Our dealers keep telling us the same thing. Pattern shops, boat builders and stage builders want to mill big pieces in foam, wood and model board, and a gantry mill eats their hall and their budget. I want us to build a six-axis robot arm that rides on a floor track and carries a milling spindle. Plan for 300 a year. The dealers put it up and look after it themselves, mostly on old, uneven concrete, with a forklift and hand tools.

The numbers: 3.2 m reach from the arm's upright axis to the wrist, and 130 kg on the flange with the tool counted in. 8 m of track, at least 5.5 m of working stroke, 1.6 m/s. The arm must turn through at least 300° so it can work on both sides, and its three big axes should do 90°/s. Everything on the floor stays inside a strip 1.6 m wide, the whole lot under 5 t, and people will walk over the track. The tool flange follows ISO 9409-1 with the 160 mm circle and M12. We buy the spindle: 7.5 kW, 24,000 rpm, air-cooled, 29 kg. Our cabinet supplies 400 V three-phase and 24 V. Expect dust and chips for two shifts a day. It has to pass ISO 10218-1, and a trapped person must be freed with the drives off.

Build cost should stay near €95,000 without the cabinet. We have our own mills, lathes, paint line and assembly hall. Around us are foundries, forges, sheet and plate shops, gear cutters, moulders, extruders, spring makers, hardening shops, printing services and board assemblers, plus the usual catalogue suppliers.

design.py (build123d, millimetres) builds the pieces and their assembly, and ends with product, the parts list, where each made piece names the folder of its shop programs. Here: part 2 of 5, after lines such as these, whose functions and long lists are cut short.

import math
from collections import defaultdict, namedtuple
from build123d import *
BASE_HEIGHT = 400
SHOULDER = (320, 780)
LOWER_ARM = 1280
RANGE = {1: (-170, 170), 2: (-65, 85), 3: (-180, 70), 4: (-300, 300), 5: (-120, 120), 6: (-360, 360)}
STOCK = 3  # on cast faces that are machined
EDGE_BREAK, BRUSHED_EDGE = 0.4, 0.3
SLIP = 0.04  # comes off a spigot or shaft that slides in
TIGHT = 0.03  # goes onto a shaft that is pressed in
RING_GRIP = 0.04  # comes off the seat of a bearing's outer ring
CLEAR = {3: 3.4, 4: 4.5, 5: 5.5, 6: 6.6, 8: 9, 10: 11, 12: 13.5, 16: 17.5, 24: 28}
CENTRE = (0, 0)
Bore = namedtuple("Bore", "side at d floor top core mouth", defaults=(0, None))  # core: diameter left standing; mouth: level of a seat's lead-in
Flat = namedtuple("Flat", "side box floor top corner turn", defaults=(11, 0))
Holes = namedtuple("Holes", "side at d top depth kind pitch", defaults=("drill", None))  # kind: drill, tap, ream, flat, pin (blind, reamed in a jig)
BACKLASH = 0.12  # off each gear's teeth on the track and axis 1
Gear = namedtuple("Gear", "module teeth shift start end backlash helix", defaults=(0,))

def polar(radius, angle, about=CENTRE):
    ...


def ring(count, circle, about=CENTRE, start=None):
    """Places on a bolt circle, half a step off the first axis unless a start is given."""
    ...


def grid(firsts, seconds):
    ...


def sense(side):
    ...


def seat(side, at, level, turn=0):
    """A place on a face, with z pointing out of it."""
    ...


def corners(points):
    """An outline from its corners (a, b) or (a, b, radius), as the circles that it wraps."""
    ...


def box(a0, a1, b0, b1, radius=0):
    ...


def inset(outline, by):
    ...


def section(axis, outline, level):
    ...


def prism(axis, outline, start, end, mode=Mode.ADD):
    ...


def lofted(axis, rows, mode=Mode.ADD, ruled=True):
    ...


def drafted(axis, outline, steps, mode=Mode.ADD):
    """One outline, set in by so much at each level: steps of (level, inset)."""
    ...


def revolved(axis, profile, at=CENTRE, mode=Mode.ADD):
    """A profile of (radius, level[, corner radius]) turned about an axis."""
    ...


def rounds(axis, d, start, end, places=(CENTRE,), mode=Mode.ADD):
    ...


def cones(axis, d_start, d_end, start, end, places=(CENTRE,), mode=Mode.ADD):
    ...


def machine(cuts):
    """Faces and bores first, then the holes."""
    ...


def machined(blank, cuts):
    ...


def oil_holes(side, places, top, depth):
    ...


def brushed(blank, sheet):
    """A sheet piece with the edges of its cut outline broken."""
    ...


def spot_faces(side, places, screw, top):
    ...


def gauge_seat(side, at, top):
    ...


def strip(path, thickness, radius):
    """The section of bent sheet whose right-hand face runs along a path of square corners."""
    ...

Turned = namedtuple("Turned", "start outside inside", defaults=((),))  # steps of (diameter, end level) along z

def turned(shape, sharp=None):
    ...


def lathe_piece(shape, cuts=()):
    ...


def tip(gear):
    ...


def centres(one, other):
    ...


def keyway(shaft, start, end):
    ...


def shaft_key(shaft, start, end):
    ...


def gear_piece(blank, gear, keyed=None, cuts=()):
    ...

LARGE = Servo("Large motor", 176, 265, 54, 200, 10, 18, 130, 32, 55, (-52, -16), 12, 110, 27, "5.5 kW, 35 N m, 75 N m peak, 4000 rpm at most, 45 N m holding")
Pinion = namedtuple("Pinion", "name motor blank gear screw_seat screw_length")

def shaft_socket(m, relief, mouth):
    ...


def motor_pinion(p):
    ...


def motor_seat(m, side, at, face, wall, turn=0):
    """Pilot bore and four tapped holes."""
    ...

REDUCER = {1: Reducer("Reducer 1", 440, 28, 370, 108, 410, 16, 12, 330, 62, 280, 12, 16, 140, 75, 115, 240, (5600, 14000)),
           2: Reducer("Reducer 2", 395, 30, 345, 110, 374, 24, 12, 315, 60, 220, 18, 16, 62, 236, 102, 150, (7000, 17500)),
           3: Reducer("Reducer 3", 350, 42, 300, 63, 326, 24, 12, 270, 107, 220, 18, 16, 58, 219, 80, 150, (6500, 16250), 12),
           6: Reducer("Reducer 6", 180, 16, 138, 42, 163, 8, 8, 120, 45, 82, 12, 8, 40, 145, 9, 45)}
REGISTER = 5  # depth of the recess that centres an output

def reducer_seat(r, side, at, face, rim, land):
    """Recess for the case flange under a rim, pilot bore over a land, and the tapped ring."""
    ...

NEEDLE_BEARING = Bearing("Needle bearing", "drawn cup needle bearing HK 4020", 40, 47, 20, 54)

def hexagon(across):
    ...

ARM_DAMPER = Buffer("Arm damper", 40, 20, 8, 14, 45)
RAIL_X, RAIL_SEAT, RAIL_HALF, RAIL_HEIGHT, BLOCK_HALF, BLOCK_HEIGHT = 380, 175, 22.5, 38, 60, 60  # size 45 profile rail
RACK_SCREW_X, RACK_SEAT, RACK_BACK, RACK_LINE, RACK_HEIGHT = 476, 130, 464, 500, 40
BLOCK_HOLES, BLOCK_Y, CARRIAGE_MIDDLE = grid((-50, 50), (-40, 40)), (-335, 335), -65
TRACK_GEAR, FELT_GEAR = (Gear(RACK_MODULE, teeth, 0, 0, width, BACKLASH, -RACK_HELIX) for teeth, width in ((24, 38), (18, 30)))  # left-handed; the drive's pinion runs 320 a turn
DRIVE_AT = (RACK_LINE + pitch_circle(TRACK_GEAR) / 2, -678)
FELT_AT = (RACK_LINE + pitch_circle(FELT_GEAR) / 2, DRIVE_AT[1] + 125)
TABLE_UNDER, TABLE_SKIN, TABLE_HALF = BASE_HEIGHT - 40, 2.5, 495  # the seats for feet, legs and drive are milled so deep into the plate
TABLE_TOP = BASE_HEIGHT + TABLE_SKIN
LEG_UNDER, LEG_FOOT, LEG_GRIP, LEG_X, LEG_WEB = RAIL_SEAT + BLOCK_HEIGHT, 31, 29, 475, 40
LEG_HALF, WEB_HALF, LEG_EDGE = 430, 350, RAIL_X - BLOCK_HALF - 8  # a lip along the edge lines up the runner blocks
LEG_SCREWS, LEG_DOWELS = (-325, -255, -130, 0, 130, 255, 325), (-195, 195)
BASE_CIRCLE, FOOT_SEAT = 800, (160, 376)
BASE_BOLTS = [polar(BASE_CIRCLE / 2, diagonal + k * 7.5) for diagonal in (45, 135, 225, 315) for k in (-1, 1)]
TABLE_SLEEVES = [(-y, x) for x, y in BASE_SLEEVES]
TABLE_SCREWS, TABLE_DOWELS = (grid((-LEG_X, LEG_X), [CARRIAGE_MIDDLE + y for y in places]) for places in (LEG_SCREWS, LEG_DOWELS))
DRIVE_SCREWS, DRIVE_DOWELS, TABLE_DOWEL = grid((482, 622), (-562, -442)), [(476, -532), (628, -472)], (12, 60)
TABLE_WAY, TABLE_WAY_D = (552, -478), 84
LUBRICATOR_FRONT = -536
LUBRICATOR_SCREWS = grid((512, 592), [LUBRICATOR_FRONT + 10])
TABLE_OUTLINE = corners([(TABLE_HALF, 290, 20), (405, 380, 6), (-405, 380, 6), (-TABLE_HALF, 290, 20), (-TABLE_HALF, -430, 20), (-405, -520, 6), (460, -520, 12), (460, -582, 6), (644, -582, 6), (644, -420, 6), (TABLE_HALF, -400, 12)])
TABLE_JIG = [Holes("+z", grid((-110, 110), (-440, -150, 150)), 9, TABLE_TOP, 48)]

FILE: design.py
TABLE_CUTS = [*(Flat("-z", (x - 30, x + 34, CARRIAGE_MIDDLE - WEB_HALF - 10, CARRIAGE_MIDDLE + WEB_HALF + 10), TABLE_UNDER, TABLE_UNDER - TABLE_SKIN - 1) for x in (-LEG_X - 4, LEG_X)),
              Flat("-z", (445, 660, -598, -385), TABLE_UNDER, TABLE_UNDER - TABLE_SKIN - 1),
              *(Flat("+z", (*sorted(x * at for at in FOOT_SEAT), *sorted(y * at for at in FOOT_SEAT)), BASE_HEIGHT, TABLE_TOP + 1) for x, y in grid((-1, 1), (-1, 1))),
              Holes("+z", BASE_BOLTS, 24, BASE_HEIGHT, 49, "tap"), Holes("+z", TABLE_SLEEVES, 20, BASE_HEIGHT, 45, "ream"), Holes("+z", TABLE_DOWELS + DRIVE_DOWELS, TABLE_DOWEL[0], TABLE_TOP, 45, "ream"),
              Holes("+z", TABLE_SCREWS + DRIVE_SCREWS, CLEAR[16], TABLE_TOP, 45), Holes("+z", TABLE_SCREWS + DRIVE_SCREWS, 26, TABLE_TOP, 17 + TABLE_SKIN, "flat"),
              Holes("+z", LUBRICATOR_SCREWS, 6, TABLE_TOP, 14, "tap")]


def table_blank():
    with BuildPart() as table:
        prism("z", TABLE_OUTLINE, TABLE_UNDER - TABLE_SKIN, TABLE_TOP)
        rounds("z", TABLE_WAY_D, TABLE_UNDER - TABLE_SKIN, TABLE_TOP, [TABLE_WAY], Mode.SUBTRACT)
    return table.part


def make_carriage_table():
    with BuildPart() as table:
        add(table_blank())
        chamfer(table.faces().filter_by(Plane.XY).edges(), EDGE_BREAK)
        machine(TABLE_JIG + TABLE_CUTS)
    return table.part


def table_dowel_holes(places, kind):
    return Holes("+z", places, TABLE_DOWEL[0], TABLE_UNDER, TABLE_DOWEL[1] - (BASE_HEIGHT - TABLE_UNDER) + 2, kind)


LEG_HOLES = [(RAIL_X + x, y + k) for y in BLOCK_Y for x, k in BLOCK_HOLES]
LEG_JIG = [Holes("+z", grid((RAIL_X - 50, RAIL_X + 50), (-415, -220, 220, 415)), 9, LEG_UNDER + LEG_FOOT, LEG_FOOT + 6)]
LEG_CUTS = [Flat("-z", (RAIL_X - BLOCK_HALF, TABLE_HALF + 4, -LEG_HALF - 14, LEG_HALF + 14), LEG_UNDER, LEG_UNDER - STOCK - 1),
            Flat("+z", (LEG_X - 32, LEG_X + 32, -WEB_HALF - 68, WEB_HALF + 68), TABLE_UNDER, TABLE_UNDER + STOCK + 1, 31.5),
            Holes("+z", grid([LEG_X], LEG_SCREWS), 16, TABLE_UNDER, 31, "tap"), table_dowel_holes(grid([LEG_X], LEG_DOWELS), "pin"),
            *(Bore("+z", at, 32, LEG_UNDER + LEG_GRIP, LEG_UNDER + LEG_FOOT + 1) for at in LEG_HOLES), Holes("+z", LEG_HOLES, CLEAR[12], LEG_UNDER + LEG_GRIP, LEG_GRIP + 3)]


def leg_casting():
    toe = RAIL_X + BLOCK_HALF + 6
    half = [(TABLE_HALF, WEB_HALF, 8), (toe, WEB_HALF, 8), (toe, LEG_HALF, 10), (LEG_EDGE, LEG_HALF, 4)]
    with BuildPart() as leg:
        prism("z", corners(half + [(x, -y, radius) for x, y, radius in half[::-1]]), LEG_UNDER - STOCK, LEG_UNDER + LEG_FOOT)
        prism("z", box(TABLE_HALF - LEG_WEB, TABLE_HALF, -WEB_HALF, WEB_HALF, 8), LEG_UNDER + LEG_FOOT, TABLE_UNDER + STOCK)
    return leg.part


def make_carriage_leg():
    return machined(leg_casting(), LEG_JIG + LEG_CUTS)


TOWER = (460, 644, -770, -586)
DRIVE_FRONT, DRIVE_UNDER, DRIVE_FLOOR, TRACK_MOTOR_FACE, TOWER_TOP = -420, 185, 203, 382, 652
GEARBOX_PILOT, GEARBOX_CIRCLE, GEARBOX_SHAFT, GEARBOX_RATIO = 90, 116, 40, 10
# The chain is of a heavy series, with side links of 84 x 17: its upper run carries itself and 2.3 kg/m of cable over about 4 m, and spans 3.43 m at most
CHAIN_X, CHAIN_LOW, CHAIN_RADIUS, CHAIN_HALF, CHAIN_HIGH = 576, 44, 135, 60, 42
CHAIN_LINK, CHAIN_SIDE, CHAIN_BAR = 90, 17, 14
CHAIN_TOP = CHAIN_LOW + 2 * CHAIN_RADIUS
CHAIN_FIXED, CHAIN_BEND = -370, 1440  # the fixed end lies at the middle of the stroke
TRAY_SHEET, TRAY_HALF, TRAY_HIGH, TRAY_LENGTH, TRAYS, TRAY_START = CHAIN_LOW - CHAIN_HIGH, CHAIN_HALF + 6, 80, 1850, 2, CHAIN_FIXED - 50
CHAIN_ANCHORS = grid((CHAIN_X - 25, CHAIN_X + 25), [CHAIN_FIXED + 30])  # two floor anchors hold the end link and the tray under it
TOW_SHEET, TOW_HALF, TOW_SEAT, COMB = 5, CHAIN_HALF + 8, CHAIN_TOP - CHAIN_HIGH, DRIVE_FRONT + 55
TOW_PATH = [(DRIVE_FRONT + CHAIN_LINK, TOW_SEAT), (DRIVE_FRONT, TOW_SEAT), (DRIVE_FRONT, TOW_SEAT - 70)]
TOW_SCREWS = grid((CHAIN_X - 30, CHAIN_X + 30), [TOW_SEAT - 30])
END_LINK_HOLES = Holes("-z", grid([CHAIN_X + hand * (CHAIN_HALF - CHAIN_SIDE / 2) for hand in (-1, 1)], (COMB - 20, COMB + 20)), 8, TOW_SEAT, 16)
HOOD_SHEET, HOOD_SCREWS = 1.5, grid((-740, -616), [TABLE_UNDER - 14])
DRIVE_CUTS = [Flat("+z", (TOWER[0] - 15, TOWER[1] + 15, TOWER[2] - 68, DRIVE_FRONT + 35), TABLE_UNDER, TABLE_UNDER + STOCK + 1, 31.5), Bore("+z", DRIVE_AT, 146, DRIVE_FLOOR, DRIVE_FLOOR + STOCK + 1),
              Holes("+z", DRIVE_SCREWS, 16, TABLE_UNDER, 31, "tap"), table_dowel_holes(DRIVE_DOWELS, "ream"), Bore("-z", DRIVE_AT, GEARBOX_PILOT, DRIVE_FLOOR + STOCK + 1, DRIVE_UNDER - 1, mouth=DRIVE_UNDER),
              Holes("-z", ring(4, GEARBOX_CIRCLE, DRIVE_AT), CLEAR[10], DRIVE_UNDER, 24), Holes("-z", ring(4, GEARBOX_CIRCLE, DRIVE_AT), 18, DRIVE_UNDER, 3, "flat"), Holes("-z", [FELT_AT], 10, DRIVE_UNDER, 25, "tap")]
DRIVE_JIG = [Holes("-z", grid((488, 616), (-742, -502)), 9, DRIVE_UNDER, 25), Holes("+y", TOW_SCREWS, 8, DRIVE_FRONT, 20, "tap"), Holes("-x", HOOD_SCREWS, 6, TOWER[0], 22, "tap"), Holes("+x", HOOD_SCREWS, 6, TOWER[1], 22, "tap")]


def drive_bracket_casting():
    outline = box(*TOWER[:3], DRIVE_FRONT, 6)
    with BuildPart() as bracket:
        prism("z", outline, DRIVE_UNDER, TABLE_UNDER + STOCK)
        drafted("z", box(TOWER[0] + 12, TOWER[1] - 12, TOWER[2] + 12, DRIVE_FRONT - 12, 14), [(DRIVE_FLOOR + STOCK, 3), (TABLE_UNDER + STOCK, 0)], Mode.SUBTRACT)
        cones("z", 40, 34, DRIVE_FLOOR, TABLE_UNDER + STOCK, DRIVE_SCREWS)
        rounds("z", 24, TABLE_UNDER - 36, TABLE_UNDER + STOCK, DRIVE_DOWELS)
        rounds("z", GEARBOX_PILOT - 2 * STOCK, DRIVE_UNDER, DRIVE_FLOOR + STOCK, [DRIVE_AT], Mode.SUBTRACT)
        prism("y", box(CHAIN_X - 36, CHAIN_X + 26, CHAIN_TOP - 34, CHAIN_TOP + 34, 14), DRIVE_FRONT - 20, DRIVE_FRONT, Mode.SUBTRACT)
    return bracket.part


def make_drive_bracket():
    return machined(drive_bracket_casting(), DRIVE_CUTS + DRIVE_JIG)


HOOD_LOW = TABLE_UNDER - 28
HOOD_PATH = [(TOWER[1] + HOOD_SHEET, TOWER_TOP), (TOWER[0] - HOOD_SHEET, TOWER_TOP), (TOWER[0] - HOOD_SHEET, HOOD_LOW)]


def motor_hood_blank():
    with BuildPart() as hood:
        prism("y", strip(HOOD_PATH, HOOD_SHEET, HOOD_SHEET), *TOWER[2:])
        rounds("x", CLEAR[6], TOWER[0] - HOOD_SHEET, TOWER[0], HOOD_SCREWS, Mode.SUBTRACT)
    return hood.part


def make_motor_hood():
    return brushed(motor_hood_blank(), HOOD_SHEET)


def hood_side_blank():
    with BuildPart() as side:
        prism("z", box(*TOWER[2:], HOOD_LOW, TOWER_TOP - HOOD_SHEET), 0, HOOD_SHEET)
        prism("z", box(DRIVE_AT[1] - 44, DRIVE_AT[1] + 44, DRIVE_UNDER, TRACK_MOTOR_FACE + LARGE.sockets + 24, 12), 0, HOOD_SHEET, Mode.SUBTRACT)
        rounds("z", CLEAR[6], 0, HOOD_SHEET, HOOD_SCREWS, Mode.SUBTRACT)
    return side.part


def make_hood_side():
    return brushed(hood_side_blank(), HOOD_SHEET)


def hood_wall_blank():
    with BuildPart() as wall:
        prism("z", corners([(TOWER[0] - HOOD_SHEET, TABLE_UNDER + 1), (TOWER[1] + HOOD_SHEET, TABLE_UNDER + 1), HOOD_PATH[0], (*HOOD_PATH[1], 2 * HOOD_SHEET)]), 0, HOOD_SHEET)
    return wall.part


def make_hood_wall():
    return brushed(hood_wall_blank(), HOOD_SHEET)


GEARBOX_HEIGHT = TRACK_MOTOR_FACE - DRIVE_FLOOR
GEARBOX_HOLES = [Holes("-z", ring(4, GEARBOX_CIRCLE), 10, 0, 20), Holes("+z", ring(4, LARGE.circle), 10, GEARBOX_HEIGHT, 20)]
PINION_UNDER = RACK_SEAT + 2
TRACK_PINION = Turned(0, [(tip(TRACK_GEAR), TRACK_GEAR.end)], [(GEARBOX_SHAFT, TRACK_GEAR.end)])
# A centre screw and a washer clamp the pinion against the shoulder of the gearbox's shaft, which ends short of the pinion's face
WASHER_THICK, SHAFT_SHORT = 10, 1
PINION_WASHER = Turned(0, [(60, WASHER_THICK)], [(CLEAR[16], WASHER_THICK)])
GEARBOX_CENTRE = Holes("-z", [CENTRE], 16, PINION_UNDER - DRIVE_FLOOR + SHAFT_SHORT, 36)  # DIN 332 DR M16


def make_gearbox_case():
    with BuildPart() as case:
        turned(Turned(-12, [(GEARBOX_PILOT - SLIP, 0), (140, GEARBOX_HEIGHT - 20)]))
        prism("z", box(-88, 88, -88, 88, 8), GEARBOX_HEIGHT - 20, GEARBOX_HEIGHT)
        revolved("z", [(0, -12), (25.05, -12), (25.05, 39.95), (55, 39.95), (55, 100.05), (25.05, 100.05), (25.05, GEARBOX_HEIGHT - 6), (65, GEARBOX_HEIGHT - 6), (65, GEARBOX_HEIGHT), (0, GEARBOX_HEIGHT)], mode=Mode.SUBTRACT)
        machine(GEARBOX_HOLES)
    return case.part


def make_gearbox_output():
    end = PINION_UNDER - DRIVE_FLOOR
    with BuildPart() as shaft:
        turned(Turned(end + SHAFT_SHORT, [(GEARBOX_SHAFT + TIGHT, end + TRACK_GEAR.end), (50, 40), (108, 100)]))
        rounds("z", 24, 70, 100, mode=Mode.SUBTRACT)
        shaft_key(GEARBOX_SHAFT, end + 2, end + TRACK_GEAR.end - 2)
        machine([GEARBOX_CENTRE])
    return shaft.part


def make_gearbox_input():
    with BuildPart() as sun:
        turned(Turned(70.1, [(23.9, 100.1), (50, GEARBOX_HEIGHT - 12)]))
        rounds("z", LARGE.shaft, GEARBOX_HEIGHT - LARGE.reach, GEARBOX_HEIGHT, mode=Mode.SUBTRACT)
        keyway(LARGE.shaft, GEARBOX_HEIGHT - LARGE.reach, GEARBOX_HEIGHT)
    return sun.part


def make_track_pinion():
    return gear_piece(TRACK_PINION, TRACK_GEAR, keyed=GEARBOX_SHAFT)


def make_pinion_washer():
    return lathe_piece(PINION_WASHER)


FELT_UNDER = RACK_SEAT + 8

AXLE_D, AXLE_HEAD, AXLE_TOP = 20, 32, DRIVE_UNDER - FELT_UNDER + 22
FELT_AXLE = Turned(-5, [(AXLE_HEAD, -0.1), (AXLE_D, DRIVE_UNDER - FELT_UNDER), (7.8, DRIVE_UNDER - FELT_UNDER + 3), (10, AXLE_TOP)])
FELT_SPACER = Turned(FELT_GEAR.end, [(AXLE_HEAD, DRIVE_UNDER - FELT_UNDER - 0.2)], [(AXLE_D + 0.2, DRIVE_UNDER - FELT_UNDER - 0.2)])
SPANNER_HOLES = Holes("-z", ring(2, 25), 3, FELT_AXLE.start, 5)
GREASE_WAYS = [Holes("+z", [CENTRE], 4, AXLE_TOP, AXLE_TOP - 18), Holes("+x", [(0, 22)], 2.5, AXLE_D / 2, AXLE_D)]


def make_felt_pinion():
    return gear_piece(Turned(0, [(tip(FELT_GEAR), FELT_GEAR.end)], [(AXLE_D + 0.1, FELT_GEAR.end)]), FELT_GEAR)


def make_felt_axle():
    end = GREASE_WAYS[0].top - GREASE_WAYS[0].depth
    with BuildPart() as axle:
        turned(FELT_AXLE)
        machine([*GREASE_WAYS, SPANNER_HOLES])
        cones("z", GREASE_WAYS[0].d, 0, end, end - 0.3 * GREASE_WAYS[0].d, mode=Mode.SUBTRACT)
    return axle.part


def make_felt_spacer():
    return lathe_piece(FELT_SPACER)


def make_lubricator():
    with BuildPart() as unit:
        prism("z", box(TOWER[0] + 4, 602, TOWER[3] + 4, LUBRICATOR_FRONT, 3), TABLE_TOP, TOWER_TOP - 4)
        for x, y in LUBRICATOR_SCREWS:
            prism("z", box(x - 9, x + 9, y - 14, y + 8, 3), TABLE_TOP, TABLE_TOP + 3)
        rounds("z", CLEAR[6], TABLE_TOP, TABLE_TOP + 3, LUBRICATOR_SCREWS, Mode.SUBTRACT)
    return unit.part


def chain_band(half):
    """The side view of the chain, so much to each side of its middle line."""
    bend = (CHAIN_BEND, CHAIN_LOW + CHAIN_RADIUS)
    return [(CHAIN_FIXED, CHAIN_LOW - half, 0), (*bend, CHAIN_RADIUS + half), (DRIVE_FRONT, CHAIN_TOP + half, 0), (DRIVE_FRONT, CHAIN_TOP - half, 0), (*bend, half - CHAIN_RADIUS), (CHAIN_FIXED, CHAIN_LOW + half, 0)]


def make_energy_chain():
    inner = CHAIN_HALF - CHAIN_SIDE
    with BuildPart() as chain:
        prism("x", chain_band(CHAIN_HIGH), CHAIN_X - CHAIN_HALF, CHAIN_X + CHAIN_HALF)
        prism("x", chain_band(CHAIN_HIGH - CHAIN_BAR), CHAIN_X - inner, CHAIN_X + inner, Mode.SUBTRACT)
        with Locations(*((CHAIN_X, y + CHAIN_LINK / 4, z) for start, z in ((CHAIN_FIXED, CHAIN_LOW), (DRIVE_FRONT, CHAIN_TOP)) for y in range(start + CHAIN_LINK, CHAIN_BEND - CHAIN_LINK // 2, CHAIN_LINK))):
            Box(2 * inner, CHAIN_LINK / 2, 2 * CHAIN_HIGH, mode=Mode.SUBTRACT)
        prism("z", box(CHAIN_X - inner, CHAIN_X + inner, DRIVE_FRONT, DRIVE_FRONT + CHAIN_LINK), CHAIN_TOP, CHAIN_TOP + CHAIN_HIGH, Mode.SUBTRACT)  # the end link is open over its tie plate
        for x in (CHAIN_X - 16, CHAIN_X + 16):
            prism("z", box(x - 5, x + 5, COMB - 7, COMB + 7), TOW_SEAT, CHAIN_TOP, Mode.SUBTRACT)
        machine([END_LINK_HOLES])
        rounds("z", CLEAR[8], 0, CHAIN_LOW, CHAIN_ANCHORS, Mode.SUBTRACT)
        rounds("z", 20, CHAIN_LOW, CHAIN_LOW + CHAIN_HIGH, CHAIN_ANCHORS, Mode.SUBTRACT)
    return chain.part


def make_towing_bracket():
    with BuildPart() as bracket:
        prism("x", strip(TOW_PATH, TOW_SHEET, TOW_SHEET), CHAIN_X - TOW_HALF, CHAIN_X + TOW_HALF)
        rounds("y", CLEAR[8], DRIVE_FRONT, DRIVE_FRONT + TOW_SHEET, TOW_SCREWS, Mode.SUBTRACT)
        rounds("z", CLEAR[8], TOW_SEAT - TOW_SHEET, TOW_SEAT, END_LINK_HOLES.at, Mode.SUBTRACT)
        prism("z", box(CHAIN_X - 28, CHAIN_X + 28, COMB - 12, COMB + 12, 5), TOW_SEAT - TOW_SHEET, TOW_SEAT, Mode.SUBTRACT)
    return bracket.part


TRAY_PATH = [(CHAIN_X - TRAY_HALF, TRAY_HIGH), (CHAIN_X - TRAY_HALF, 0), (CHAIN_X + TRAY_HALF, 0), (CHAIN_X + TRAY_HALF, TRAY_HIGH)]


def chain_tray_blank():
    with BuildPart() as tray:
        prism("y", strip(TRAY_PATH, TRAY_SHEET, TRAY_SHEET), 1, TRAY_LENGTH - 1)
        rounds("z", CLEAR[8], 0, TRAY_SHEET, [(x, along) for x, y in CHAIN_ANCHORS for along in (y - TRAY_START, TRAY_LENGTH - y + TRAY_START)], Mode.SUBTRACT)
    return tray.part


def make_chain_tray():
    return brushed(chain_tray_blank(), TRAY_SHEET)


# ---------------------------------------------------------------- base
BASE_UNDER, FOOT_HEIGHT, BASE_TOP, REDUCER_1_SEAT = 4, 42, 190, 183
BASE_OUTSIDE = [(332, 0), (329, 100, 10), (256, 150, 6), (252, BASE_TOP, 3)]
BASE_INSIDE = [(REDUCER[1].body / 2 - STOCK, BASE_TOP), (REDUCER[1].body / 2 - STOCK, 146), (232, 144, 10), (311, 90, 12), (314, 0)]
FOOT_EDGE = 366
BASE_FOOT = corners([(170, 200), (200, 170), (FOOT_EDGE, 170, 14), (FOOT_EDGE, 330, 10), (330, FOOT_EDGE, 10), (170, FOOT_EDGE, 14)])
BASE_RIBS = [a for a in range(0, 360, 15) if abs(a - 180) > 10]
BASE_RIB = [(250, 110), (319, 100), (300, 172, 4), (250, 174)]
BASE_GUSSET = [(322, 30), (396, 30), (396, 44), (340, 98), (322, 98)]
STOP_BLOCK = (256, 320, 33, 238)  # from and to radius, half width, top
HOUSING_REAR, HOUSING_CORNER, HOUSING_HALF, HOUSING_TOP, HOUSING_WALL = -575, -412, 284, 156, 6
HOUSING_FLOOR, HOUSING_FRONT, FRONT_WALL = 12, -335, 15  # floor and front wall of the connector housing are cast on the base
HOUSING_LUGS, HOUSING_SEAT = grid((-392, -362), (-130, 130)), 146
BASE_BRACKET, BASE_EARTH = (-425, 0), Holes("-y", [(-358, 100)], 6, -144, 12, "tap")
BONDING_BOSS = Holes("+z", [polar(280, 82.5)], 8, 148, 12, "tap")
DRAIN_HOLE = Holes("+x", [(0, 40)], 16, 334, 27, "tap", 1.5)  # for the bulkhead plug of axis 1's drain hose
BASE_JIG = [Holes("+z", [polar(r, diagonal + a) for diagonal in (45, 135, 225, 315) for r, a in ((466, 0), (438, -3))], 9, FOOT_HEIGHT, 50), BASE_EARTH, BONDING_BOSS, DRAIN_HOLE,
            Holes("+z", [polar(266, a) for a in BASE_RIBS], 5, 173.5, 8, "tap"), gauge_seat("-y", (0, 182), -253.2)]
BASE_CUTS = [*(Flat("-z", (*sorted((x * 160, x * 400)), *sorted((y * 160, y * 400))), 0, -STOCK - 1, 31.5) for x, y in grid((-1, 1), (-1, 1))),
             *reducer_seat(REDUCER[1], "+z", CENTRE, REDUCER_1_SEAT, BASE_TOP, 40),
             Holes("-z", BASE_BOLTS, CLEAR[24], 0, FOOT_HEIGHT + 0.5, "flat"), Holes("+z", BASE_BOLTS, 48, FOOT_HEIGHT, 2, "flat"), Holes("+z", ring(4, BASE_CIRCLE), 24, FOOT_HEIGHT, 43, "ream"),
             *(Flat("+z", (-418, -336, y - 30, y + 30), HOUSING_SEAT, HOUSING_SEAT + STOCK + 1) for y in (-130, 130)), Holes("+z", HOUSING_LUGS, 8, HOUSING_SEAT, 20, "tap"),
             Holes("+z", [BASE_BRACKET], 8, 22, 12, "tap")]


def spokes(profile, half, angles):
    """Upright ribs of one side view, about z."""
    rib = Solid.extrude(section("y", corners(profile), -half), (0, 2 * half, 0))
    with Locations(*(Rot(0, 0, a) for a in angles)):
        add(rib)


def housing_plan(by, front):
    rear, corner, half = HOUSING_REAR + by, HOUSING_CORNER - by / 2, HOUSING_HALF - by
    return corners([(rear, -half, 5), (corner, -half, 5), (front, front - corner - half), (front, half - front + corner), (corner, half, 5), (rear, half, 5)])


def housing_end_view(by):
    half, top = HOUSING_HALF - by + 1, HOUSING_TOP - by
    return corners([(-half, 0), (half, 0), (half, top - 20 + by / 3), (half - 36 + by / 3, top), (36 - by / 3 - half, top), (-half, top - 20 + by / 3)])


def base_casting():
    inner, outer, half, top = STOP_BLOCK
    wall, ledge = HOUSING_FRONT + FRONT_WALL, -298
    with BuildPart() as pan:
        prism("y", corners([(HOUSING_REAR, BASE_UNDER), (wall, BASE_UNDER), (wall, HOUSING_TOP - 10, 8), (ledge, HOUSING_TOP - 10), (ledge, HOUSING_TOP), (HOUSING_FRONT, HOUSING_TOP),
                            (HOUSING_FRONT, HOUSING_FLOOR), (HOUSING_REAR, HOUSING_FLOOR)]), -HOUSING_HALF, HOUSING_HALF)
        prism("z", housing_plan(0, ledge), 0, HOUSING_TOP, Mode.INTERSECT)
    with BuildPart() as base:
        revolved("z", [(0, BASE_UNDER), (BASE_OUTSIDE[0][0], BASE_UNDER), *BASE_OUTSIDE[1:], (0, BASE_TOP)])
        add(pan.part)
        cones("x", 34, 30, DRAIN_HOLE.top - 10, DRAIN_HOLE.top, DRAIN_HOLE.at)
        prism("z", box(HOUSING_FRONT + 1, -284, -82, -20, 4), HOUSING_TOP - 8, HOUSING_TOP + 7)  # pad for the zero mark
        with PolarLocations(0, 4):
            add(Solid.extrude(section("z", BASE_FOOT, -STOCK), (0, 0, FOOT_HEIGHT + STOCK)))
        spokes(BASE_RIB, 14, BASE_RIBS)
        cones("z", 26, 22, 120, BONDING_BOSS.top, BONDING_BOSS.at)
        spokes(BASE_GUSSET, 8, [diagonal + k * 17 for diagonal in (45, 135, 225, 315) for k in (-1, 1)])
        spokes([(inner, 100), (outer + 6, 90), (outer - 12, top, 6), (inner, top, 6)], half, [180])
        rounds("z", STOP_PIN_D, BASE_TOP, top, [polar(STOP_PIN_AT[0], limit + way) for limit, way in zip(RANGE[1], (-1, 1))], Mode.SUBTRACT)  # the pin lands in these hollows, a degree past the range
        for y in (-130, 130):
            prism("y", corners([(-290, 20), (-290, 100), (-345, HOUSING_SEAT + STOCK), (-406, HOUSING_SEAT + STOCK), (-406, 110, 10)]), y - 14, y + 14)
        revolved("z", [(0, BASE_TOP + 1), (BASE_INSIDE[0][0], BASE_TOP + 1), *BASE_INSIDE[1:-1], (BASE_INSIDE[-1][0], -STOCK), (0, -STOCK)], mode=Mode.SUBTRACT)
        prism("x", box(-52, 52, 22, 84, 16), -345, -290, Mode.SUBTRACT)  # way for the harness
        prism("z", box(BASE_BRACKET[0] - 20, BASE_BRACKET[0] + 22, -20, 20, 8), BASE_UNDER, 22)
    return base.part


def make_base():
    return machined(base_casting(), BASE_JIG + BASE_CUTS)


LOCATING_SLEEVE = Turned(-22, [(20 + TIGHT, 0), (24 - SLIP, 20)], [(13, 20)])


def make_locating_sleeve():
    return lathe_piece(LOCATING_SLEEVE)


HOUSING_RECESS = (-246, -152, 24, 128)
POWER_SOCKET, SIGNAL_SOCKET, USER_SOCKET = (-476, 50), (-530, 92), (-190, 76)
POWER_SCREWS = grid((POWER_SOCKET[0] - 51.5, POWER_SOCKET[0] + 51.5), (POWER_SOCKET[1] - 16, POWER_SOCKET[1] + 16))  # bulkhead housing of size 16 B
SIGNAL_FLANGE, SIGNAL_CIRCLE = (28, 3), 32  # square flange of an M23 socket: it is soldered outside and goes in without turning
SIGNAL_SCREWS = ring(4, SIGNAL_CIRCLE, SIGNAL_SOCKET)
RECESS_FLOOR = HOUSING_REAR + 34
HOUSING_CUTS = [*(Flat("-z", (-418, -336, y - 30, y + 30), HOUSING_SEAT, HOUSING_SEAT - STOCK - 1) for y in (-130, 130)), Holes("-z", HOUSING_LUGS, CLEAR[8], HOUSING_SEAT, 12),
                spot_faces("+z", HOUSING_LUGS, 8, HOUSING_TOP)]
HOUSING_JIG = [Holes("-y", POWER_SCREWS, 4, -HOUSING_HALF, 14, "tap"), Holes("-y", [SIGNAL_SOCKET], 20, -HOUSING_HALF, 14), Holes("-y", SIGNAL_SCREWS, 3, -HOUSING_HALF, 8, "tap"),
               Holes("-x", [USER_SOCKET], 20, RECESS_FLOOR, 12, "tap", 1.5)]


GASKET_GAP, GASKET_FOAM = 3, 4
GASKET_PATH = [(HOUSING_REAR - 10, HOUSING_FLOOR), (-FOOT_EDGE, HOUSING_FLOOR), (-FOOT_EDGE, FOOT_HEIGHT), (HOUSING_FRONT, FOOT_HEIGHT), (HOUSING_FRONT, HOUSING_TOP + 10)]


def housing_shell():
    y0, y1, z0, z1 = HOUSING_RECESS
    with BuildPart() as room:
        prism("z", housing_plan(HOUSING_WALL, HOUSING_FRONT + 2), 0, HOUSING_TOP)
        prism("x", housing_end_view(HOUSING_WALL), HOUSING_REAR, 0, Mode.INTERSECT)
        prism("x", box(y0 - 6, y1 + 6, -10, z1 + 30, 8), HOUSING_REAR, RECESS_FLOOR + 8, Mode.SUBTRACT)
        prism("y", box(HOUSING_REAR, -418, -10, 118, 8), -HOUSING_HALF, 12 - HOUSING_HALF, Mode.SUBTRACT)
        for y in (-130, 130):
            prism("z", box(-405, -349, y - 14, y + 14, 8), HOUSING_SEAT - STOCK, HOUSING_TOP, Mode.SUBTRACT)
    with BuildPart() as shell:
        prism("z", housing_plan(0, HOUSING_FRONT), HOUSING_FLOOR, HOUSING_TOP + 1)
        prism("x", housing_end_view(0), HOUSING_REAR - 1, 0, Mode.INTERSECT)
        add(room.part, mode=Mode.SUBTRACT)
    return shell.part


def connector_housing_casting():
    rim = [(x - GASKET_GAP, z + GASKET_GAP) for x, z in GASKET_PATH]
    with BuildPart() as housing:
        add(housing_shell())
        prism("y", corners([*rim, (rim[0][0], rim[-1][1])]), -HOUSING_HALF, HOUSING_HALF, Mode.INTERSECT)
        drafted("x", box(*HOUSING_RECESS, 12), [(HOUSING_REAR, 0), (RECESS_FLOOR, 6)], Mode.SUBTRACT)
        prism("y", box(POWER_SOCKET[0] - 44, POWER_SOCKET[0] + 44, POWER_SOCKET[1] - 19, POWER_SOCKET[1] + 19, 4), -HOUSING_HALF, 14 - HOUSING_HALF, Mode.SUBTRACT)
    return housing.part


def make_housing_gasket():
    with BuildPart() as gasket:
        add(housing_shell())
        prism("y", strip(GASKET_PATH, GASKET_FOAM, 0), -HOUSING_HALF, HOUSING_HALF, Mode.INTERSECT)
    return gasket.part


DRAIN_PLUG = 26


def make_drain_plug():
    with BuildPart() as plug:
        turned(Turned(-DRAIN_PLUG, [(DRAIN_HOLE.d, 0), (18, 14)]))
        prism("z", hexagon(22), 0, 6)
        rounds("z", 6, -DRAIN_PLUG, 10, mode=Mode.SUBTRACT)
    return plug.part


def make_connector_housing():
    return machined(connector_housing_casting(), HOUSING_CUTS + HOUSING_JIG)


def make_power_socket():
    with BuildPart() as socket:
        prism("z", box(-56.5, 56.5, -21.5, 21.5, 4), 0, 4)
        prism("z", box(-42, 42, -17, 17, 4), -20, 24)
        rounds("z", CLEAR[4], 0, 4, [(x - POWER_SOCKET[0], z - POWER_SOCKET[1]) for x, z in POWER_SCREWS], Mode.SUBTRACT)
    return socket.part


def make_signal_socket():
    side, thick = SIGNAL_FLANGE
    with BuildPart() as socket:
        turned(Turned(-14, [(19.8, 0), (23, 22)]))
        prism("z", box(-side / 2, side / 2, -side / 2, side / 2, 2), 0, thick)
        rounds("z", CLEAR[3], 0, thick, ring(4, SIGNAL_CIRCLE), Mode.SUBTRACT)
    return socket.part


def make_blanking_cap():
    with BuildPart() as cap:
        turned(Turned(-8, [(20, 0), (52, 14), (44, 26)]))
    return cap.part


# ---------------------------------------------------------------- axis 1 drive
FRAME_UNDER = REDUCER_1_SEAT + REDUCER[1].face
CENTRE_GEAR, PINION_1_GEAR = Gear(2.5, 88, 0, 120, 145, BACKLASH), Gear(2.5, 34, 0, -100, -69, BACKLASH)  # the mesh lies 10 to 35 under the oil's level
MOTOR_1_ANGLE, MOTOR_1_FACE = 139, 400
MOTOR_1_AT = polar(centres(CENTRE_GEAR, PINION_1_GEAR), MOTOR_1_ANGLE)
PINION_1 = Pinion("Pinion 1", LARGE, Turned(PINION_1_GEAR.start, [(tip(PINION_1_GEAR), PINION_1_GEAR.end), (56, -12)], shaft_socket(LARGE, 20, -12)), PINION_1_GEAR, -70, 35)
SLEEVE_D, SLEEVE_SEAT = 112, 376
CENTRE_SEAL, CENTRE_SEAL_SEAT = (130, 150, 10), 341  # runs in the oil on the centre gear's hub, and shuts the oil room off from the cable way
HUB_TOP = CENTRE_SEAL_SEAT - 2 - REDUCER_1_SEAT
CABLE_SLEEVE = Turned(REDUCER_1_SEAT - REDUCER[1].depth - 3, [(SLEEVE_D - 3, CENTRE_SEAL_SEAT - 4), (SLEEVE_D + 0.8, CENTRE_SEAL_SEAT - 0.5), (SLEEVE_D, SLEEVE_SEAT), (124, SLEEVE_SEAT + 8)], [(100, SLEEVE_SEAT + 8)])  # its bead snaps under the deck
STOP_PIN_AT, STOP_PIN_D, STOP_PIN_MOUTH, STOP_PIN_SEAT = (285, 0), 32, 260, 300
STOP_PIN = Turned(-88, [(STOP_PIN_D - 2 * SLIP, 0)])
STOP_PIN_CUTS = [Holes("+z", [CENTRE], CLEAR[8], 0, 1 - STOP_PIN.start)]


def make_centre_gear():
    return gear_piece(Turned(-REDUCER[1].depth - 4, [(150, -REDUCER[1].depth - 0.1), (REDUCER[1].bore - 0.1, REDUCER[1].face + 0.1), (150, CENTRE_GEAR.start), (tip(CENTRE_GEAR), CENTRE_GEAR.end), (CENTRE_SEAL[0], HUB_TOP)],
                             [(SLEEVE_D + 4, HUB_TOP)]), CENTRE_GEAR)


def make_pinion_1():
    return motor_pinion(PINION_1)


def make_cable_sleeve():
    return lathe_piece(CABLE_SLEEVE)


def make_stop_pin():
    return lathe_piece(STOP_PIN, STOP_PIN_CUTS)


# ---------------------------------------------------------------- turning frame
FRAME_DECK, OIL_ROOF, OIL_LEVEL = 366, 348, 338
SEAL_COLLAR, SEAL_MOUTH = 166, CENTRE_SEAL_SEAT - CENTRE_SEAL[2]  # hangs from the roof into the oil
TURNTABLE = [(0, FRAME_UNDER - REGISTER), (226, FRAME_UNDER - REGISTER, 6), (227, 194), (239, 194), (238, 256, 8), (243, 272, 8), (243, 305, 6), (256, 318, 6), (254, 346, 8), (232, FRAME_DECK, 10), (0, FRAME_DECK)]
OIL_ROOM = [(0, 230), (117, 230), (117, 284, 6), (216, 284, 12), (216, OIL_ROOF, 12), (SEAL_COLLAR / 2, OIL_ROOF), (SEAL_COLLAR / 2, SEAL_MOUTH),
            (SLEEVE_D / 2 - STOCK, SEAL_MOUTH), (SLEEVE_D / 2 - STOCK, 400), (0, 400)]
MOTOR_2_FACE, REDUCER_2_SEAT, CHEEK_LIP = 85, -70, -100
CHEEK = [(0, 80), (158, 80, 4), (162, 102, 3), (180, 102, 6), (188, 84, 6), (196, 62, 20), (221, 28, 14), (223, -24, 20), (231, -44, 14), (231, CHEEK_LIP, 4), (0, CHEEK_LIP)]
CHEEK_ROOM = [(0, 110), (LARGE.pilot / 2 - STOCK, 110), (LARGE.pilot / 2 - STOCK, 56), (172, 56, 14), (202, 16, 14), (204, -32, 8), (REDUCER[2].body / 2 - STOCK, -34), (REDUCER[2].body / 2 - STOCK, REDUCER_2_SEAT - STOCK),
              (REDUCER[2].flange / 2 - 2, REDUCER_2_SEAT - STOCK), (REDUCER[2].flange / 2 - 2, -110), (0, -110)]
PEDESTAL = [(350, 92, 205, -97, 140), (470, 92, 385, -97, 146), (600, 98, 490, -96, 92), (740, 108, 522, -94, 40)]  # z, x from and to, y from and to
PEDESTAL_WALL = 18
BUTTRESS = [(350, -50, 150, 156, 184), (540, 26, 200, 148, 180), (800, 134, 200, 70, 100)]
REAR_RIB = corners([(84, 22, 4), (46, -98, 4), (132, -98), (132, 22)])
FRONT_WEB = corners([(372, 470), (490, 505, 60), (585, 550, 50), (590, 670, 50), (480, 745), (440, 600)])
BOARD_BOX = corners([(98, 398, 12), (312, 398, 12), (314, 560, 20), (276, 670, 18), (98, 670, 12)])
BOX_FLOOR, BOX_RIM, BOX_FACE, BOARD_SEAT = 152, 232, (30, 326, 386, 682), 168
BOX_SCREWS = [(108, 408), (302, 408), (304, 556), (266, 659), (108, 660)]
BRAKE_BOARD_AT, BRAKE_BOARD = (143, 500), (56, 150)
MEASURING_BOARD_AT, MEASURING_BOARD = (228, 556), (92, 104)
BATTERY_AT = (152, 622)
BOX_WINDOW = (184, 286, 418, 486)
TRUNNION, BALANCER_Y, EAR_GAP, EAR_THICK = (-340, 640), -195, 194, 42
EAR_FACES = (("+y", BALANCER_Y + EAR_GAP + EAR_THICK), ("-y", BALANCER_Y - EAR_GAP - EAR_THICK))
EAR_RECESS = 12
ARM_STOP = (-10, 50, 246, 298, -58)  # lug on the lower arm: x from and to, z from and to, y of its end
FRAME_PLUGS_TOP, FRAME_PLUGS_SIDE = [polar(89, a) for a in (52, 222, 262, 300)], [polar(132, a, SHOULDER) for a in (58, 92, 305)]
SAMPLING_PLUG = (32, 303)
LEVEL_WAY = Holes("-y", [(0, OIL_LEVEL + 4)], 8, -258, 50)  # axis 1 is filled from the deck until oil runs out here
BUTTRESS_BOSSES, BOSS_FACE = [(76, 546), (74, 384), (-2, 384)], 190
FRAME_BRACKETS = {"frame": ("-y", (150, 470), 22), "shoulder": ("+z", (150, -135), FRAME_DECK), "web": ("+y", (548, 600), 90)}


def board_holes(size, about=CENTRE):
    return grid((about[0] - size[0] / 2 + 6, about[0] + size[0] / 2 - 6), (about[1] - size[1] / 2 + 6, about[1] + size[1] / 2 - 6))


def swung(point, angle, about=CENTRE):
    """A point (x, z) of a link that is tilted forward about y."""
    return polar(math.hypot(*point), math.degrees(math.atan2(point[1], point[0])) - angle, about)


BOARD_BOSSES = board_holes(BRAKE_BOARD, BRAKE_BOARD_AT) + board_holes(MEASURING_BOARD, MEASURING_BOARD_AT)
BATTERY_SCREWS = grid([BATTERY_AT[0]], (BATTERY_AT[1] - 24, BATTERY_AT[1] + 24))
FRAME_PLUGS = [oil_holes("+z", FRAME_PLUGS_TOP, FRAME_DECK, 22), oil_holes("+y", FRAME_PLUGS_SIDE, MOTOR_2_FACE - 1, 32), oil_holes("+y", [SAMPLING_PLUG], 248, 40), oil_holes("-y", LEVEL_WAY.at, LEVEL_WAY.top, 12)]
FRAME_JIG = [LEVEL_WAY, *FRAME_PLUGS, *(Holes(side, [at], 8, level, 16, "tap") for side, at, level in FRAME_BRACKETS.values()), Holes("+y", BATTERY_SCREWS, 4, BOX_FLOOR, 10, "tap"),
             Holes("+y", BUTTRESS_BOSSES[:1], 8, BOSS_FACE, 14, "tap"), gauge_seat("-y", (0, 246), -238.3), gauge_seat("+z", (SHOULDER[0], -25), 1020)]
CENTRE_SEAL_CUTS = [Bore("-z", CENTRE, CENTRE_SEAL[1], CENTRE_SEAL_SEAT, SEAL_MOUTH - 1, mouth=SEAL_MOUTH)]
FRAME_CUTS = [Bore("-z", CENTRE, REDUCER[1].output, FRAME_UNDER, FRAME_UNDER - REGISTER - 1, mouth=FRAME_UNDER - REGISTER), Holes("-z", ring(REDUCER[1].out_count, REDUCER[1].out_circle), 16, FRAME_UNDER, 27, "tap"),
              Bore("-z", STOP_PIN_AT, STOP_PIN_D, STOP_PIN_SEAT, STOP_PIN_MOUTH - 1, mouth=STOP_PIN_MOUTH), Holes("-z", [STOP_PIN_AT], 8, STOP_PIN_SEAT, 15, "tap"),
              Flat("+z", [at + k * 92 for at in MOTOR_1_AT for k in (-1, 1)], MOTOR_1_FACE, MOTOR_1_FACE + STOCK + 1, 25, MOTOR_1_ANGLE), *motor_seat(LARGE, "+z", MOTOR_1_AT, MOTOR_1_FACE, 12, MOTOR_1_ANGLE),
              Bore("+z", CENTRE, 126, SLEEVE_SEAT, SLEEVE_SEAT + STOCK + 1), Bore("+z", CENTRE, SLEEVE_D, CENTRE_SEAL_SEAT - 1, SLEEVE_SEAT, mouth=SLEEVE_SEAT),
              *reducer_seat(REDUCER[2], "-y", SHOULDER, REDUCER_2_SEAT, CHEEK_LIP, 38),
              Bore("+y", SHOULDER, 244, MOTOR_2_FACE, MOTOR_2_FACE + STOCK + 1), *motor_seat(LARGE, "+y", SHOULDER, MOTOR_2_FACE, 12),
              Flat("+y", BOX_FACE, BOX_RIM, BOX_RIM + STOCK + 1, 31.5), Holes("+y", BOX_SCREWS, 6, BOX_RIM, 14, "tap"),
              Holes("+y", BOARD_BOSSES, 14, BOARD_SEAT + 2, 2, "flat"), Holes("+y", BOARD_BOSSES, 4, BOARD_SEAT, 10, "tap"),
              *(cut for side, face in EAR_FACES for cut in (Bore(side, TRUNNION, 66, face - sense(side) * EAR_RECESS, face + sense(side) * 4),
                                                            Bore(side, TRUNNION, NEEDLE_BEARING.outer - RING_GRIP, face - sense(side) * (EAR_THICK + 1), face - sense(side) * EAR_RECESS, mouth=face - sense(side) * EAR_RECESS)))]

def frame_casting():
    left, right = BALANCER_Y + EAR_GAP, BALANCER_Y - EAR_GAP
    x0, x1, z0, z1, _ = ARM_STOP
    rear_stop = [swung((x0 - ARM_DAMPER.height, z), RANGE[2][0] - 1, SHOULDER) for z in (200, z1 + 20)]
    front_stop = [swung((x1 + ARM_DAMPER.height + x, z), RANGE[2][1] + 1, SHOULDER) for x, z in ((0, 200), (0, z1), (30, z1), (100, 150))]
    with BuildPart() as hollow:
        lofted("z", [(max(z, FRAME_DECK), box(a + PEDESTAL_WALL, b - PEDESTAL_WALL - 8, c + PEDESTAL_WALL, d - PEDESTAL_WALL, 14)) for z, a, b, c, d in PEDESTAL])
        rounds("y", 442, -120, 160, [SHOULDER], Mode.SUBTRACT)
        side, at, level = FRAME_BRACKETS["frame"]
        cones("y", 30, 40, level, 150, [at], Mode.SUBTRACT)
    with BuildPart() as rib:
        prism("z", REAR_RIB, 350, 900)
        prism("y", corners([*rear_stop, (rear_stop[1][0], 950), (rear_stop[0][0] + 20, 950)]), -110, 30, Mode.SUBTRACT)
    with BuildPart() as frame:
        lofted("z", [(z, box(*sizes, 24)) for z, *sizes in PEDESTAL])
        add(rib.part)
        rounds("z", 196, 340, 795, mode=Mode.SUBTRACT)
        revolved("z", TURNTABLE)
        lofted("z", [(z, box(*sizes, 8)) for z, *sizes in BUTTRESS])
        prism("y", FRONT_WEB, 62, 90)
        rounds("y", 316, 70, 200, [SHOULDER], Mode.SUBTRACT)
        revolved("y", CHEEK, SHOULDER)
        prism("y", corners(front_stop), -98, -58)
        prism("y", box(SHOULDER[0] - 20, SHOULDER[0] + 76, 975, 1020, 4), -55, 4)  # calibration pad
        rounds("y", 240, 70, MOTOR_2_FACE + STOCK, [SHOULDER])
        rounds("y", 34, 70, MOTOR_2_FACE - 1, FRAME_PLUGS_SIDE)
        prism("y", [(*at, 8) for at in FRAME_PLUGS_SIDE[:2]], 70, MOTOR_2_FACE - 1)
        with Locations(seat("+z", MOTOR_1_AT, 0, MOTOR_1_ANGLE)):
            add(Solid.extrude(section("z", box(-88, 88, -89, 89, 18), 340), (0, 0, MOTOR_1_FACE + STOCK - 340)))
        cones("z", 160, 150, FRAME_DECK - 2, SLEEVE_SEAT + STOCK)
        prism("z", [(*STOP_PIN_AT, 28), (215, 0, 50)], STOP_PIN_MOUTH, STOP_PIN_SEAT + 12)
        prism("y", BOARD_BOX, 110, BOX_RIM + STOCK)
        rounds("y", 26, 225, 248, [SAMPLING_PLUG])
        rounds("y", 26, -230, LEVEL_WAY.top, LEVEL_WAY.at)
        cones("y", 30, 24, 170, BOSS_FACE, BUTTRESS_BOSSES)
        rounds("y", 30, 160, 212, [(-80, 372)])
        rounds("y", 22, 0, 32, [(374, 991)])
        # cradle of the balancer
        prism("y", box(TRUNNION[0] - 30, TRUNNION[0] - 12, TRUNNION[1] + 40, TRUNNION[1] + 68, 3), left + 6, left + 26)
        drafted("y", [(*TRUNNION, 56), (-292, 380, 24), (-225, 310, 24), (-222, 500, 22)], [(left, 0), (left + EAR_THICK - 10, 0), (left + EAR_THICK, 10)])
        drafted("y", [(*TRUNNION, 56), (-290, 490, 30), (-226, 492, 24)], [(right, 0), (right - EAR_THICK + 10, 0), (right - EAR_THICK, 10)])
        prism("x", corners([(left + 20, 300), (left + 20, 520), (left - 2, 520), (-105, 415, 100), (-285, 415, 100), (right + 2, 520), (right - 30, 520), (right - 30, 460, 40), (-230, 285, 60), (-60, 285)]), -292, -204)
        prism("z", corners([(-280, 10), (-280, -240, 20), (-90, -225), (-150, 10)]), 300, 328)
        # cored rooms and ways
        prism("x", corners([(-22, 326, 8), (-22, 462, 6), (-105, 395, 60), (-325, 400, 6), (-222, 308, 20), (-70, 308, 20)]), -272, -224, Mode.SUBTRACT)  # the cradle is a closed box
        rounds("x", 36, -226, -200, grid((-90, -210), [366]), Mode.SUBTRACT)
        revolved("z", OIL_ROOM, mode=Mode.SUBTRACT)
        rounds("z", LARGE.pilot - 2 * STOCK, 340, 410, [MOTOR_1_AT], Mode.SUBTRACT)
        revolved("y", CHEEK_ROOM, SHOULDER, Mode.SUBTRACT)
        add(hollow.part, mode=Mode.SUBTRACT)
        prism("y", inset(BOARD_BOX, 8), BOX_FLOOR, BOX_RIM + 10, Mode.SUBTRACT)
        prism("y", box(116, 270, 520, 640, 14), 121, BOX_FLOOR - 14, Mode.SUBTRACT)
        prism("y", box(190, 264, 440, 545, 14), 90, BOX_FLOOR - 15, Mode.SUBTRACT)
        rounds("y", 16, BOX_FLOOR - 1, BOX_RIM + STOCK, BOX_SCREWS)
        cones("y", 12, 9, BOX_FLOOR - 1, BOARD_SEAT + 2, BOARD_BOSSES)
        prism("y", box(*BOX_WINDOW, 16), 90, BOX_FLOOR + 1, Mode.SUBTRACT)
        prism("x", box(-62, 18, 420, 520, 24), 60, 125, Mode.SUBTRACT)
        prism("y", box(122, 250, 388, 510, 24), -110, -60, Mode.SUBTRACT)
        prism("x", box(-10, 56, 450, 520, 24), 300, 440, Mode.SUBTRACT)
    return frame.part


def make_frame():
    return machined(frame_casting(), FRAME_JIG + FRAME_CUTS + CENTRE_SEAL_CUTS)


BOARD_COVER_TOP, GUARD_AT = 256, (136, BRAKE_BOARD_AT[1] - 8)
GUARD_SCREWS = grid([GUARD_AT[0]], (GUARD_AT[1] - 70, GUARD_AT[1] + 70))
GUARD_SEAT, GUARD_HALF, GUARD_FOOT, GUARD_HEIGHT = BOARD_COVER_TOP - 2, (19, 78), 4, 28
# Six brake-release keys stand in finger wells of the guard. They are moulded on one pad that seals the cover's window, and end 1 over the board's switches
BUTTON_PITCH, BUTTON_D, BUTTON_TOP, SWITCH_HEIGHT = 18, 10, GUARD_HEIGHT - 1.5, 5
BUTTONS = [(0, (3.5 - axis) * BUTTON_PITCH) for axis in RANGE]
KEYPAD_HALF, KEYPAD_THICK, KEYPAD_SQUEEZE, KEYPAD_WEB = (17, 61), 2, 0.25, 0.8
BOARD_COVER_CUTS = [Flat("-y", BOX_FACE, BOX_RIM, BOX_RIM - STOCK - 1, 31.5), Holes("+y", BOX_SCREWS, CLEAR[6], BOARD_COVER_TOP, 26), Holes("+y", BOX_SCREWS, 11, BOARD_COVER_TOP, 9, "flat"),
                    Flat("+y", [at + k * (half + 2.5) for at, half in zip(GUARD_AT, GUARD_HALF) for k in (-1, 1)], GUARD_SEAT, BOARD_COVER_TOP + 1, 7), Holes("+y", GUARD_SCREWS, 4, GUARD_SEAT, 10, "tap")]


def board_cover_casting():
    with BuildPart() as cover:
        drafted("y", BOARD_BOX, [(BOX_RIM - STOCK, 0), (BOARD_COVER_TOP - 3, 1), (BOARD_COVER_TOP, 3)])
        drafted("y", BOARD_BOX, [(BOX_RIM - STOCK, 7), (BOARD_COVER_TOP - 7, 8)], Mode.SUBTRACT)
        cones("y", 15, 17, BOX_RIM - STOCK, BOARD_COVER_TOP - 5, BOX_SCREWS)
        cones("y", 10, 12, BOARD_COVER_TOP - 10, BOARD_COVER_TOP - 5, GUARD_SCREWS)
        drafted("y", box(GUARD_AT[0] - 14, GUARD_AT[0] + 14, GUARD_AT[1] - 56, GUARD_AT[1] + 56, 8), [(BOARD_COVER_TOP - 7, 0.5), (BOARD_COVER_TOP, 0)], Mode.SUBTRACT)
    return cover.part


def make_board_cover():
    return machined(board_cover_casting(), BOARD_COVER_CUTS)


def make_button_guard():
    (wide, long), (pad_wide, pad_long) = GUARD_HALF, KEYPAD_HALF
    half = [(long, 0, 0), (long, GUARD_FOOT, 0), (64, GUARD_FOOT, 0), (56, GUARD_HEIGHT, 3)]
    with BuildPart() as guard:
        prism("x", corners(half + [(-y, z, radius) for y, z, radius in half[::-1]]), -wide, wide)
        prism("z", inset(box(-pad_wide, pad_wide, -pad_long, pad_long, 8), -0.4), 0, KEYPAD_THICK - KEYPAD_SQUEEZE, Mode.SUBTRACT)
        prism("z", box(-13, 13, -54, 54, 6), 0, GUARD_HEIGHT - 10, Mode.SUBTRACT)
        rounds("z", BUTTON_D + 0.5, 0, GUARD_HEIGHT, BUTTONS, Mode.SUBTRACT)
        cones("z", BUTTON_D + 3, BUTTON_PITCH - 2, GUARD_HEIGHT - 5, GUARD_HEIGHT, BUTTONS, Mode.SUBTRACT)
        rounds("z", CLEAR[4], 0, GUARD_FOOT, [(0, z - GUARD_AT[1]) for _, z in GUARD_SCREWS], Mode.SUBTRACT)
    return guard.part


WARNING_AT, WARNING_PLATE = (228, 490), (120, 110, 0.8)  # beside the brake-release keys


def make_warning_plate():
    wide, high, thick = WARNING_PLATE
    with BuildPart() as plate:
        prism("z", box(-wide / 2, wide / 2, -high / 2, high / 2, 4), 0, thick)
    return plate.part


BOARD_THICK, STANDOFF = 1.6, 70


def make_brake_keypad():
    wide, long = KEYPAD_HALF
    stem_end = BOARD_SEAT + STANDOFF + BOARD_THICK + SWITCH_HEIGHT + 1 - GUARD_SEAT
    with BuildPart() as pad:
        prism("z", box(-wide, wide, -long, long, 8), 0, KEYPAD_THICK)
        rounds("z", BUTTON_PITCH - 2, KEYPAD_WEB, KEYPAD_THICK, BUTTONS, Mode.SUBTRACT)
        for at in BUTTONS:
            revolved("z", [(0, stem_end), (BUTTON_D / 2 - 1.5, stem_end), (BUTTON_D / 2, 0), (BUTTON_D / 2 - 0.5, BUTTON_TOP, 1), (0, BUTTON_TOP)], at)
    return pad.part


def bare_board(size):
    with BuildPart() as board:
        prism("z", box(-size[0] / 2, size[0] / 2, -size[1] / 2, size[1] / 2), 0, BOARD_THICK)
        rounds("z", 4.3, 0, BOARD_THICK, board_holes(size), Mode.SUBTRACT)
    return board.part


def make_brake_board():
    return bare_board(BRAKE_BOARD)


def make_measuring_board():
    return bare_board(MEASURING_BOARD)


def make_standoff():
    with BuildPart() as post:
        prism("z", hexagon(7), 0, STANDOFF)
        rounds("z", 4, -8, 0)
        rounds("z", 4, STANDOFF - 10, STANDOFF, mode=Mode.SUBTRACT)
    return post.part


ENTRY_AT, ENTRY_D, ENTRY_WEB = (228, 445), 19, (129, 137)


def make_cable_entry():
    with BuildPart() as grommet:
        prism("y", inset(box(*BOX_WINDOW, 16), -1), ENTRY_WEB[0], BOX_FLOOR)
        prism("y", inset(box(*BOX_WINDOW, 16), -4), BOX_FLOOR, BOX_FLOOR + 3)
        prism("y", inset(box(*BOX_WINDOW, 16), 5), ENTRY_WEB[1], BOX_FLOOR + 3, Mode.SUBTRACT)
        rounds("y", ENTRY_D, *ENTRY_WEB, [ENTRY_AT], Mode.SUBTRACT)
    return grommet.part


def make_battery():
    with BuildPart() as pack:
        prism("z", box(-28, 28, -17, 17, 5), 0, 22)
        prism("z", box(-8, 8, -30, 30, 3), 0, 3)
        rounds("z", CLEAR[4], 0, 3, [(0, z - BATTERY_AT[1]) for _, z in BATTERY_SCREWS], Mode.SUBTRACT)
    return pack.part


# ---------------------------------------------------------------- lower arm: axis 2 at the origin, axis 3 above it
ARM_ROWS = [(20, -170, 172, -134, -302), (110, -158, 246, -133, -304), (220, -133, 274, -135, -306), (350, -112, 268, -143, -309), (520, -124, 248, -155, -314),
            (700, -143, 224, -169, -320), (900, -161, 199, -184, -326), (1090, -174, 182, -196, -331), (1275, -178, 172, -198, -333)]  # z, rear, front, inner side, outer side
ARM_PARTING, ARM_WALL = -250, 15
ELBOW_AT = (0, LOWER_ARM)
ARM_FACE_2, ARM_FLOOR_2 = REDUCER_2_SEAT - REDUCER[2].face, -162
REDUCER_3_SEAT, REDUCER_3_GAP = -158, 4  # the flange of reducer 3 is the ring between elbow and lower arm
ARM_FACE_3, ARM_FLOOR_3, ARM_RIM_3 = REDUCER_3_SEAT - REDUCER[3].face, -297, REDUCER_3_SEAT - REDUCER[3].thick - REDUCER_3_GAP
ARM_CUP = REDUCER[3].body / 2 + 6  # radius of the room in the arm's head for the nose of reducer 3
ARM_WINDOW = box(-35, 35, LOWER_ARM - 290, LOWER_ARM - 100, 30)  # the harness leaves the arm here and passes over the cup's floor
LOWER_HUB = [(0, ARM_FACE_2 + REGISTER), (180, ARM_FACE_2 + REGISTER, 8), (186, ARM_PARTING), (182, -312, 22), (0, -312)]
UPPER_HUB = [(0, ARM_RIM_3), (181, ARM_RIM_3, 4), (182, ARM_PARTING - 20), (178, -340, 30), (0, -340)]
ROD_PIN, EAR_RADIUS, ROD_SLOT, ARM_EARS = (-212, -62), 50, 30, (-132, -258)
ARM_BOSSES = grid((-48, 100), (502, 652))
ELBOW_STOP, ELBOW_STOP_ANGLE = (-18, 18, -246, -200, -166), 29  # lug under axis 3: x and z from the axis, y of its end; turned rearward
ELBOW_DAMPER_AT = (-181, -226)  # y, z
ARM_DAMPER_AT = (-80, 272)
ARM_PLUGS = [[polar(56, a, at) for a in (0, 180)] for at in (CENTRE, ELBOW_AT)]
ARM_BRACKETS = {"arm foot": ("-y", (0, 40), ARM_FLOOR_2 - 30), "arm head": ("-y", (0, LOWER_ARM - 40), ARM_FLOOR_3 - 2)}


def boss_face(z):
    return -142 - (z - ARM_BOSSES[0][1]) / 15


ARM_JIG = [oil_holes("-y", ARM_PLUGS[0], ARM_FLOOR_2 - 2, 32), oil_holes("-y", ARM_PLUGS[1], ARM_FLOOR_3 - 2, 32), *(Holes(side, [at], 8, level, 16, "tap") for side, at, level in ARM_BRACKETS.values()),
           *(Holes("+y", [at], 12, boss_face(at[1]), 16, "tap") for at in ARM_BOSSES), gauge_seat("+y", (130, 230), -126), gauge_seat("+y", (10, 1070), -193),
           Holes("-x", [ARM_DAMPER_AT], 8, ARM_STOP[0], 17, "tap"), Holes("+x", [ARM_DAMPER_AT], 8, ARM_STOP[1], 17, "tap")]
ELBOW_STOP_PLACE = Pos(0, 0, LOWER_ARM) * Rot(0, ELBOW_STOP_ANGLE, 0)
ELBOW_STOP_HOLES = [Holes("-x", [ELBOW_DAMPER_AT], 6, ELBOW_STOP[0], 12, "tap"), Holes("+x", [ELBOW_DAMPER_AT], 6, ELBOW_STOP[1], 12, "tap")]


def output_seat(r, at, face, floor):
    bolts = ring(r.out_count, r.out_circle, at)
    return [Bore("+y", at, r.output, face, face + REGISTER + 1, 140, face + REGISTER), Holes("+y", bolts, CLEAR[16], face, face - floor + 4), Holes("-y", bolts, 28, floor - 2, 2, "flat")]


ARM_CUTS = [*output_seat(REDUCER[2], CENTRE, ARM_FACE_2, ARM_FLOOR_2), *output_seat(REDUCER[3], ELBOW_AT, ARM_FACE_3, ARM_FLOOR_3),
            Bore("-y", ROD_PIN, 62, ARM_EARS[1] + 2, ARM_EARS[1] - 1), Bore("-y", ROD_PIN, 40, BALANCER_Y + ROD_SLOT + 12, ARM_EARS[1] + 2, mouth=ARM_EARS[1] + 2),
            Holes("+y", [ROD_PIN], 16, ARM_EARS[0], 26, "tap")]


def arm_section(rear, front, inner, outer, wall=0):
    rear, front, inner, outer, middle = rear + wall, front - wall, inner - wall, outer + wall, (inner + outer) / 2
    wide, deep = 62 - wall / 2, 34 - wall / 2
    return corners([(rear + wide, inner), (rear + 3, inner - deep), (rear, middle), (rear + 3, outer + deep), (rear + wide, outer),
                    (front - wide, outer), (front - 3, outer + deep), (front, middle), (front - 3, inner - deep), (front - wide, inner)])
